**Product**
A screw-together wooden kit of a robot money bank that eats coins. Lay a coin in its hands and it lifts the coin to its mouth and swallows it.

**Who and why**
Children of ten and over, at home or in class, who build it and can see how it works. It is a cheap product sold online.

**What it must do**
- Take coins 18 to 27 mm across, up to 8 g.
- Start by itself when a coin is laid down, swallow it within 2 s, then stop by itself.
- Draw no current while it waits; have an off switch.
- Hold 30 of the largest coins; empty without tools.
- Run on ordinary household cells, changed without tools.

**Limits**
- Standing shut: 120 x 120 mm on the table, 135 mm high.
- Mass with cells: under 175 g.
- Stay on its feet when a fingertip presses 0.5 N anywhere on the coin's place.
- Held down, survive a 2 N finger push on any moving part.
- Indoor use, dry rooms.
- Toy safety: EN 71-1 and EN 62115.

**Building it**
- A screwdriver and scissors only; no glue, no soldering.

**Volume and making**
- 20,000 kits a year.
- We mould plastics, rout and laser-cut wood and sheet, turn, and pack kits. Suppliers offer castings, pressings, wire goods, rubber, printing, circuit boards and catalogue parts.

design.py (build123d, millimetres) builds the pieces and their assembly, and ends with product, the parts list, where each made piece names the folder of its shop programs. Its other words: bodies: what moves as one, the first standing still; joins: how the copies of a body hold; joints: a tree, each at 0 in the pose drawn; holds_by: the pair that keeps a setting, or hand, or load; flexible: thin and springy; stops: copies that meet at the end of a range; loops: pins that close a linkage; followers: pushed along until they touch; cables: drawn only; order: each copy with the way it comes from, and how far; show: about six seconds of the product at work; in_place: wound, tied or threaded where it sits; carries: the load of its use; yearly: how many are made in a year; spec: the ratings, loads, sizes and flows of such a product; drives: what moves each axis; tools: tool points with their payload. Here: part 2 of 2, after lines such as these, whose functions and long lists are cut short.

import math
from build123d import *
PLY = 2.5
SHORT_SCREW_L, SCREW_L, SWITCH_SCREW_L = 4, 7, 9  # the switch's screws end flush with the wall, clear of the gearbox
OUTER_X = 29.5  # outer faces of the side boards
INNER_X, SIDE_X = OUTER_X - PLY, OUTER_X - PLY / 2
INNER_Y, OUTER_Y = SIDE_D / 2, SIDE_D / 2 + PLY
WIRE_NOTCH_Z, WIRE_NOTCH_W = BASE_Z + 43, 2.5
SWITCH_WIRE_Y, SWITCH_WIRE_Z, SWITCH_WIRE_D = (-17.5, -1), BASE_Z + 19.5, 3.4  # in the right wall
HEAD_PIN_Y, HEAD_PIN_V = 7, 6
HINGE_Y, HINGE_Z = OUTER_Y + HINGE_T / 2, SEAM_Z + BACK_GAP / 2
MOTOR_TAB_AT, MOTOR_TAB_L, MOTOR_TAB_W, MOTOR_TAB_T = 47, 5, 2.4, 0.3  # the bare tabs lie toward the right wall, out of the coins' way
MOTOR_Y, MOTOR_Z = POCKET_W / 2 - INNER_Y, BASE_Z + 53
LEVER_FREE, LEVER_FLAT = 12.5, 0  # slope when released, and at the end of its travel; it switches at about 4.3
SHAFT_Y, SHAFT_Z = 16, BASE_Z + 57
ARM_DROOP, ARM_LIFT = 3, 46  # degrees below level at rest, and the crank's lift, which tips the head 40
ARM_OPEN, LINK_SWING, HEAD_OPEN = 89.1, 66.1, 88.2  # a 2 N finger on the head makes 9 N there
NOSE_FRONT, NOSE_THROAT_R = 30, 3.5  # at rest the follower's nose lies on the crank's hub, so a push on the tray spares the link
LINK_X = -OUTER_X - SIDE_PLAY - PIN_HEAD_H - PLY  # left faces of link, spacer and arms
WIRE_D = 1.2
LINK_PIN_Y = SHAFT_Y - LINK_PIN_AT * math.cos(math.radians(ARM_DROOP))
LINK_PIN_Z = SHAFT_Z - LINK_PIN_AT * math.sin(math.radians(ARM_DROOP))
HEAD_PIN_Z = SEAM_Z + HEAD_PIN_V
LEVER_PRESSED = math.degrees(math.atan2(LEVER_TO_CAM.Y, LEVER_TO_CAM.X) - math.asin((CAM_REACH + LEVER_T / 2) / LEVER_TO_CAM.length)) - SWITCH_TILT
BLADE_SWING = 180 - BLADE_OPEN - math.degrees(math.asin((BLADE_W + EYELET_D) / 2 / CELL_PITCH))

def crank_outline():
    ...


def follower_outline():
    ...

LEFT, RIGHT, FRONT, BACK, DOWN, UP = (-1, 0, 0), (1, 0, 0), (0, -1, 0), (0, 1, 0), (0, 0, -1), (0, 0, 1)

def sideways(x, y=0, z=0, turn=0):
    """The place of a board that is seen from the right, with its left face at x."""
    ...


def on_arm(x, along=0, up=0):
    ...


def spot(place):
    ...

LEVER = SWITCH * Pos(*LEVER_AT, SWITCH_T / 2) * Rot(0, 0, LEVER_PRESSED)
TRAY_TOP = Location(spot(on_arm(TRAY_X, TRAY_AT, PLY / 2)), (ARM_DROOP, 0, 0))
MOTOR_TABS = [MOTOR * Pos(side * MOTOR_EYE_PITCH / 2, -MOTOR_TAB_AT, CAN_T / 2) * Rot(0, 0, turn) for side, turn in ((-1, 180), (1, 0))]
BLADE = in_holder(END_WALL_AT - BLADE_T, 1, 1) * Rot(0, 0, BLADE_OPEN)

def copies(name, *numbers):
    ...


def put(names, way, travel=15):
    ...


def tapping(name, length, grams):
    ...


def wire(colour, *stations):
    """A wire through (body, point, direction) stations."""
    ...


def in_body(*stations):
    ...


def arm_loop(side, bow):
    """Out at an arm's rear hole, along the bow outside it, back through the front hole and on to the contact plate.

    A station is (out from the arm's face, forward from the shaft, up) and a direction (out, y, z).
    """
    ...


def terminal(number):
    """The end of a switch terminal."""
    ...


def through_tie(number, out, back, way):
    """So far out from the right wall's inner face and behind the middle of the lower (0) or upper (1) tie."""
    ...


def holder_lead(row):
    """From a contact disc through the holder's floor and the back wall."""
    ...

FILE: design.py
def arm_rises(turns, fall=4):
    """How far the crank holds the arms up at each of these angles of the motor; left free, they sink by `fall` degrees from one to the next."""
    crank, follower, last = crank_outline().wire(), follower_outline().wire(), 0
    for turn in turns:
        turned, rise = sideways(0, MOTOR_Y, MOTOR_Z, turn) * crank, ARM_LIFT
        while rise > 0 and (gap := turned.distance_to(on_arm(0) * Rot(0, 0, -rise) * follower)) > 0.1:
            rise -= math.degrees(gap / (2 * NOSE_FRONT))
        last = round(max(rise, last - fall, 0), 1)
        yield turn, last


FRONT_EYE, REAR_EYE = (spot(place * Pos(0, 0, MOTOR_TAB_T)) for place in MOTOR_TABS)
ON_WALL, ON_TOP, INMOST, OUTSIDE, ABREAST = -0.65, -1.85, -3.05, PLY + WIRE_D / 2, 0.65  # the wires' places under a tie
LEFT_BOW = [((3.5, -4.6, 0.2), (1, -0.25, -0.1)), ((10.8, 0.5, -4.2), (0.35, -0.85, -0.4)), ((11.3, 16, -8), (-0.1, -1, -0.2)), ((9.3, 30, -10), (-0.15, -1, -0.15)),
            ((6.7, 40.5, -11.8), (-0.25, -0.9, 0.35)), ((3.2, 47.2, -2.2), (-0.6, -0.25, 0.75))]
RIGHT_BOW = [((4, -4.6, 1), (1, -0.25, 0.3)), ((8.5, 3, 2.8), (0.2, -1, 0)), ((7.5, 22, -0.5), (-0.05, -1, -0.25)), ((6, 42, -1.5), (-0.2, -1, 0))]
BOARDS = ["Base", "Front wall", "Back wall", "Right wall", "Left wall", "Motor plate", "Retainer", "Cam", "Crank", "Arm", "Follower", "Spacer",
          "Washer", "Link", "Tray", "Coin lip", "Face", "Head back", "Left head side", "Right head side", "Head top"]
GEAR_MOTOR = "TT gear motor 1:48, 3-6 V, 100 rpm at 3 V, shaft 36 long on both sides"
MICROSWITCH = "subminiature microswitch with lever, changeover, 20 x 10, 5 A, short solder terminals"
CELL_HOLDER = "battery holder 2 x AA with blade switch, 58 x 32 x 14, leads, 3 V, resettable fuse in red lead: hold 0.35 A, trip 0.75 A, 1.2 ohm at most, sleeved to 2.5 x 8"
BUTT_HINGE = "butt hinge 22 x 16 x 0.5, brass, 2 screws a leaf"
MOTOR_PARTS = ["Gearbox-1", "Motor can-1", "Motor cap-1", "Motor strap-1", "Motor tab-1", "Motor tab-2", "Output shaft-1"]
TRAY_NORMAL = (0, -math.sin(math.radians(ARM_DROOP)), math.cos(math.radians(ARM_DROOP)))

product = {
    "name": "Wooden coin-eating bank robot",
    "yearly": 20000,
    "pieces": {
        **{name: {"folder": name.lower().replace(" ", "_"), "material": "plywood", "finish": "plywood"} for name in BOARDS},
        "Contact plate": {"folder": "contact_plate", "material": "steel DC01", "finish": "nickel"},
        "Shaft": {"folder": "shaft", "material": "cold-heading steel C10C", "finish": "nickel"},
        "Pin": {"folder": "pin", "material": "cold-heading steel C10C", "finish": "nickel"},
        "Ring": {"folder": "ring", "material": "TPU", "finish": "#ff8a14 plastic"},
        "Gearbox": {"bought": GEAR_MOTOR, "material": "abs", "finish": "yellow plastic", "grams": 11},
        "Motor can": {"bought": GEAR_MOTOR, "material": "zinc steel", "finish": "zinc steel", "grams": 15},
        "Motor cap": {"bought": GEAR_MOTOR, "material": "nylon", "finish": "black plastic", "grams": 2},
        "Motor tab": {"bought": GEAR_MOTOR, "material": "copper", "finish": "copper"},
        "Motor strap": {"bought": GEAR_MOTOR, "material": "pc", "finish": "clear", "grams": 0.4, "flexible": True},
        "Output shaft": {"bought": GEAR_MOTOR, "material": "nylon", "finish": "white plastic", "grams": 0.8},
        "Microswitch": {"bought": MICROSWITCH, "material": "pbt", "finish": "black plastic", "grams": 1.3},
        "Switch lever": {"bought": MICROSWITCH, "material": "stainless steel 301", "finish": "stainless steel", "grams": 0.15},
        "Switch terminal": {"bought": MICROSWITCH, "material": "brass", "finish": "silver-plated", "grams": 0.06},
        "Cell holder": {"bought": CELL_HOLDER, "material": "pp", "finish": "black plastic", "grams": 6},
        "Holder stud": {"bought": CELL_HOLDER, "material": "brass", "finish": "brass", "grams": 0.3},
        "Holder spring": {"bought": CELL_HOLDER, "material": "spring steel", "finish": "brass", "grams": 0.4, "flexible": True},
        "Holder blade": {"bought": CELL_HOLDER, "material": "steel", "finish": "nickel", "grams": 0.4},
        "Cell": {"bought": "CELL AA", "grams": 18},
        "Body leaf": {"bought": BUTT_HINGE, "material": "brass", "finish": "brass", "grams": 1.3},
        "Head leaf": {"bought": BUTT_HINGE, "material": "brass", "finish": "brass", "grams": 0.8},
        "Screw": tapping("washer-head tapping screw 2.3 x 7, cross recess, blunt end", SCREW_L, 0.25),
        "Short screw": tapping("washer-head tapping screw 2.3 x 4, cross recess, blunt end", SHORT_SCREW_L, 0.2),
        "Switch screw": tapping("pan-head tapping screw 2.3 x 9, 10 over the head, cross recess, blunt end", SWITCH_SCREW_L, 0.27),
        "Cam spacer": {"bought": "round spacer M3 x 2, bore 3.2, outside 6, nylon", "material": "pa6", "finish": "natural white nylon", "grams": 0.046},
        "Cable tie": {"bought": "cable tie 2.5 x 100, nylon, 80 N", "material": "pa66", "finish": "natural white nylon", "grams": 0.1, "flexible": True},
    },
    # Shaft, pins and washers are free to turn in their holes; each is counted with the arms or the head
    "bodies": {
        "body": ["Base-1"],
        "crank": ["Output shaft-1", "Cam-1", "Cam spacer-1", "Crank-1", *copies("Screw", 8, 9)],
        "arms": ["Shaft-1", "Spacer-1", "Pin-1", "Tray-1", "Coin lip-1", *copies("Arm", 1, 2), *copies("Washer", 1, 2), *copies("Follower", 1, 2),
                 *copies("Ring", 1, 2, 3, 5), *copies("Contact plate", 1, 2), *copies("Screw", *range(10, 16)), *copies("Short screw", *range(3, 7))],
        "link": ["Link-1"],
        "head": ["Face-1", "Head back-1", "Left head side-1", "Right head side-1", "Head top-1", "Head leaf-1", "Pin-2", "Ring-4",
                 *copies("Screw", *range(16, 22)), *copies("Short screw", 9, 10)],
        "lever": ["Switch lever-1"],
        "blade": ["Holder blade-1"],
    },
    "joins": [["Ring-1", "Shaft-1", "press"], ["Ring-2", "Shaft-1", "press"], ["Ring-3", "Pin-1", "press"], ["Ring-4", "Pin-2", "press"],
              ["Ring-5", "Shaft-1", "press"], ["Cell-1", "Cell holder-1", "snap"], ["Cell-2", "Cell holder-1", "snap"]],
    "joints": [
        {"name": "motor", "type": "hinge", "on": "body", "moves": "crank", "at": [OUTER_X, MOTOR_Y, MOTOR_Z], "axis": RIGHT},
        {"name": "arms", "type": "hinge", "on": "body", "moves": "arms", "at": [0, SHAFT_Y, SHAFT_Z], "axis": LEFT, "range": [0, ARM_OPEN]},
        {"name": "link", "type": "hinge", "on": "arms", "moves": "link", "at": [LINK_X + PLY / 2, LINK_PIN_Y, LINK_PIN_Z], "axis": RIGHT, "range": [0, LINK_SWING]},
        {"name": "head", "type": "hinge", "on": "body", "moves": "head", "at": [0, HINGE_Y, HINGE_Z], "axis": LEFT, "range": [0, HEAD_OPEN]},
        {"name": "switch", "type": "hinge", "on": "body", "moves": "lever", "at": spot(LEVER), "axis": RIGHT, "range": [LEVER_FLAT - LEVER_PRESSED, LEVER_FREE - LEVER_PRESSED]},
        {"name": "power", "type": "hinge", "on": "body", "moves": "blade", "at": spot(BLADE), "axis": LEFT, "range": [0, BLADE_SWING], "holds_by": ["Holder blade-1", "Holder stud-1"]},
    ],
    "loops": [{"between": ["link", "head"], "at": [LINK_X + PLY / 2, HEAD_PIN_Y, HEAD_PIN_Z], "axis": RIGHT}],
    # Their weight brings arms and head down: 4 N mm at the top of the lift, against about 1.5 from wires and pivots.
    "followers": [
        {"joint": "arms", "between": ["Follower-1", "Crank-1"], "toward": -1},
        {"joint": "switch", "between": ["Switch lever-1", "Cam-1"], "toward": 1},
    ],
    "stops": [
        {"joint": "arms", "at": 0, "between": ["Follower-1", "Crank-1"]},
        {"joint": "head", "at": 0, "between": ["Left head side-1", "Left wall-1"]},
        {"joint": "head", "at": HEAD_OPEN, "between": ["Link-1", "Back wall-1"]},
        {"joint": "power", "at": BLADE_SWING, "between": ["Holder blade-1", "Holder spring-2"]},
    ],
    # Arms, head and an 8 g coin ask 0.013 N m of the motor as the lift begins (0.017 on rough wood), and 0.006 on average until it ends.
    # The gearbox's plastic bearings and gears are not drawn
    "drives": [{"joint": "motor", "by": ["Gearbox-1", "Output shaft-1"], "rated": 0.01, "peak": 0.04, "speed": 600}],
    "carries": [{"on": ["Tray-1"], "newtons": 0.08}],
    "tools": [{"on": "Tray-1", "at": spot(TRAY_TOP), "payload_kg": 0.008}],
    # One rail: two zinc chloride AA cells in series through the holder's blade, 3 V; 0.15 A idle, 0.43 A as a lift begins, 1 A stalled at most.
    # There is no board. The holder's red lead has a resettable fuse between back wall and lower tie, drawn as plain wire; the blade cuts the current. While the cam is off the lever the coin is bypassed.
    # Each stripped end is passed through its terminal's eye and twisted; the wires are drawn only as far as the eyes
    # Motor, poled to swing the crank back and up: minus by the black lead to the front tab; plus from the switch's common terminal 1, by either of two ways.
    # Cam on the lever (at rest): terminal 3, right contact plate, the coin, left contact plate. No coin, no current.
    # Cam off the lever: terminal 2, straight to the motor, until the cam comes round again.
    # The loose wires are 150 long from terminal 2 to the motor, 150 to the right plate and 200 to the left, each with 6 at either end for the twist.
    # The lower tie relieves the motor's tabs and holds the left arm's wire, which runs from there across the back of the body
    # The upper tie holds the right arm's wire, and the slack of the wire from terminal 2
    "cables": [
        wire("red", *in_body(
            *holder_lead(-1), through_tie(0, ON_WALL, ABREAST, DOWN), ((26.3, 5, 13), FRONT), ((26.1, -11, 12), FRONT), ((24.8, -18.3, 15.9), (0.05, -0.25, 1)),
            ((SIDE_X, SWITCH_WIRE_Y[0], SWITCH_WIRE_Z + 0.2), (0.85, 0.15, 0.5)), (terminal(1), (0.6, 0.3, 0.75)))),
        wire("black", *in_body(
            *holder_lead(1), through_tie(0, ON_TOP, ABREAST, DOWN), ((26, 4, 10.6), FRONT), ((26.2, -11, 10.4), FRONT), (FRONT_EYE, (-0.3, -0.7, -0.65)))),
        wire("red", *in_body(
            (terminal(2), (-0.5, 0, -0.85)), ((SIDE_X, SWITCH_WIRE_Y[1], SWITCH_WIRE_Z), (-0.9, 0.2, -0.2)), ((22, 4, 24), (-0.1, 0.6, 0.8)),
            through_tie(1, ON_TOP, -ABREAST, UP), ((24.6, 7.5, 46), UP), ((24.6, 11.5, 50), BACK), ((24.6, 15.5, 46), DOWN),
            through_tie(1, ON_WALL, ABREAST, DOWN), through_tie(0, ON_TOP, -ABREAST, DOWN), ((24.6, 5, 9), (0, -0.85, -0.5)), (REAR_EYE, FRONT))),
        wire("red", *in_body(
            (terminal(3), (0.3, 0.85, -0.4)), ((34, 0, 25), (-0.1, 0.95, 0.3)), through_tie(1, OUTSIDE, 0, UP)), *arm_loop(1, RIGHT_BOW)),
        wire("red", *in_body(
            (REAR_EYE, (0, 0.75, 0.65)), ((23.7, 7, 13.8), (0, 0.8, 0.6)), through_tie(0, INMOST, 0, UP), ((21, 11.7, 26.3), (-0.85, 0.15, 0.5)),
            ((-SIDE_X, INNER_Y - WIRE_NOTCH_W / 2, WIRE_NOTCH_Z), (-1, 0, 0.3))), *arm_loop(-1, LEFT_BOW)),
    ],
    # The harness comes first: the holder's leads go through the loose back wall, and all wires are twisted onto switch and motor
    # while these lie free on the bench. The ties take up the slack once the walls stand.
    "order": [
        {"group": "back", "steps": [
            {"put": ["Back wall-1"]},
            put(["Cell holder-1", "Holder blade-1", *copies("Holder stud", 1, 2), *copies("Holder spring", 1, 2)], BACK),
            put(copies("Short screw", 1, 2), BACK, 25)]},
        {"put": ["Right wall-1"]},
        put(["Microswitch-1", "Switch lever-1", *copies("Switch terminal", 1, 2, 3)], RIGHT),
        put(["Switch screw-1"], RIGHT),
        put(MOTOR_PARTS, LEFT, 30),
        {"group": "motor cage", "steps": [{"put": ["Motor plate-1"]}, put(["Retainer-1"], BACK), put(["Screw-1"], BACK)]},
        put(["@motor cage"], LEFT, 35),
        put(["Screw-2"], RIGHT),
        put(["Front wall-1"], FRONT),
        put(copies("Screw", 3, 5), FRONT),
        put(["Left wall-1"], BACK, 55),
        put(["Screw-4"], FRONT),
        put(["@back"], BACK),
        put(copies("Screw", 6, 7), BACK),
        {"put": copies("Cable tie", 1, 2), "in_place": "tied"},
        put(["Base-1"], DOWN),
        put(copies("Screw", 22, 23), DOWN),
        {"group": "cam and crank", "steps": [{"put": ["Cam-1"]}, put(["Cam spacer-1"], RIGHT), put(["Crank-1"], RIGHT), put(["Screw-9"], RIGHT)]},
        put(["@cam and crank"], RIGHT),
        put(["Screw-8"], RIGHT),
        put(["Switch screw-2"], RIGHT),
        put(["Shaft-1"], LEFT, 105),
        put(["Washer-1"], LEFT, 25),
        put(["Washer-2"], RIGHT, 30),
        put(["Ring-5"], RIGHT, 25),
        {"group": "left arm", "steps": [{"put": ["Pin-1"]}, put(["Link-1"], LEFT), put(["Spacer-1"], LEFT), put(["Arm-1"], LEFT), put(["Ring-3"], LEFT)]},
        put(["@left arm"], LEFT, 25),
        put(["Ring-1"], LEFT),
        put(["Tray-1"], RIGHT),
        put(["Screw-12"], LEFT),
        {"group": "right arm", "steps": [{"put": ["Arm-2"]}, put(["Follower-2"], LEFT), put(["Follower-1"], LEFT), put(copies("Screw", 10, 11), RIGHT)]},
        put(["@right arm"], RIGHT, 25),
        put(["Screw-13"], RIGHT),
        put(["Ring-2"], RIGHT),
        put(copies("Contact plate", 1, 2), TRAY_NORMAL),
        put(copies("Short screw", *range(3, 7)), TRAY_NORMAL),
        put(["Coin lip-1"], TRAY_NORMAL),
        put(copies("Screw", 14, 15), TRAY_NORMAL),
        {"group": "head", "steps": [{"put": ["Face-1"]}, put(["Left head side-1", "Right head side-1"], BACK), put(copies("Screw", 16, 17), FRONT),
                                    put(["Head back-1"], BACK), put(copies("Screw", 18, 19), BACK)]},
        put(["@head"], UP, 25),
        put(["Body leaf-1", "Head leaf-1"], BACK),
        put(copies("Short screw", *range(7, 11)), BACK),
        put(["Pin-2"], LEFT, 20),
        {"put": ["Ring-4"], "path": [[12, 0, 0], [0, 0, 50]]},
        put(["Head top-1"], UP),
        put(copies("Screw", 20, 21), UP),
        put(copies("Cell", 1, 2), BACK, 25),
    ],
    "show": [
        {"move": {"power": BLADE_SWING}, "seconds": 0.6},
        {"move": {"motor": 54}, "seconds": 0.7, "steady": True},
        *[{"move": {"motor": turn, "arms": rise}, "seconds": 0.08, "steady": True} for turn, rise in arm_rises(range(56, 241, 4))],
        {"move": {"motor": 360, "arms": 0}, "seconds": 1.2, "steady": True},
    ],
    "spec": {"grams": 146, "size": [100, None, 118], "volts": 3, "watts": 1},
}
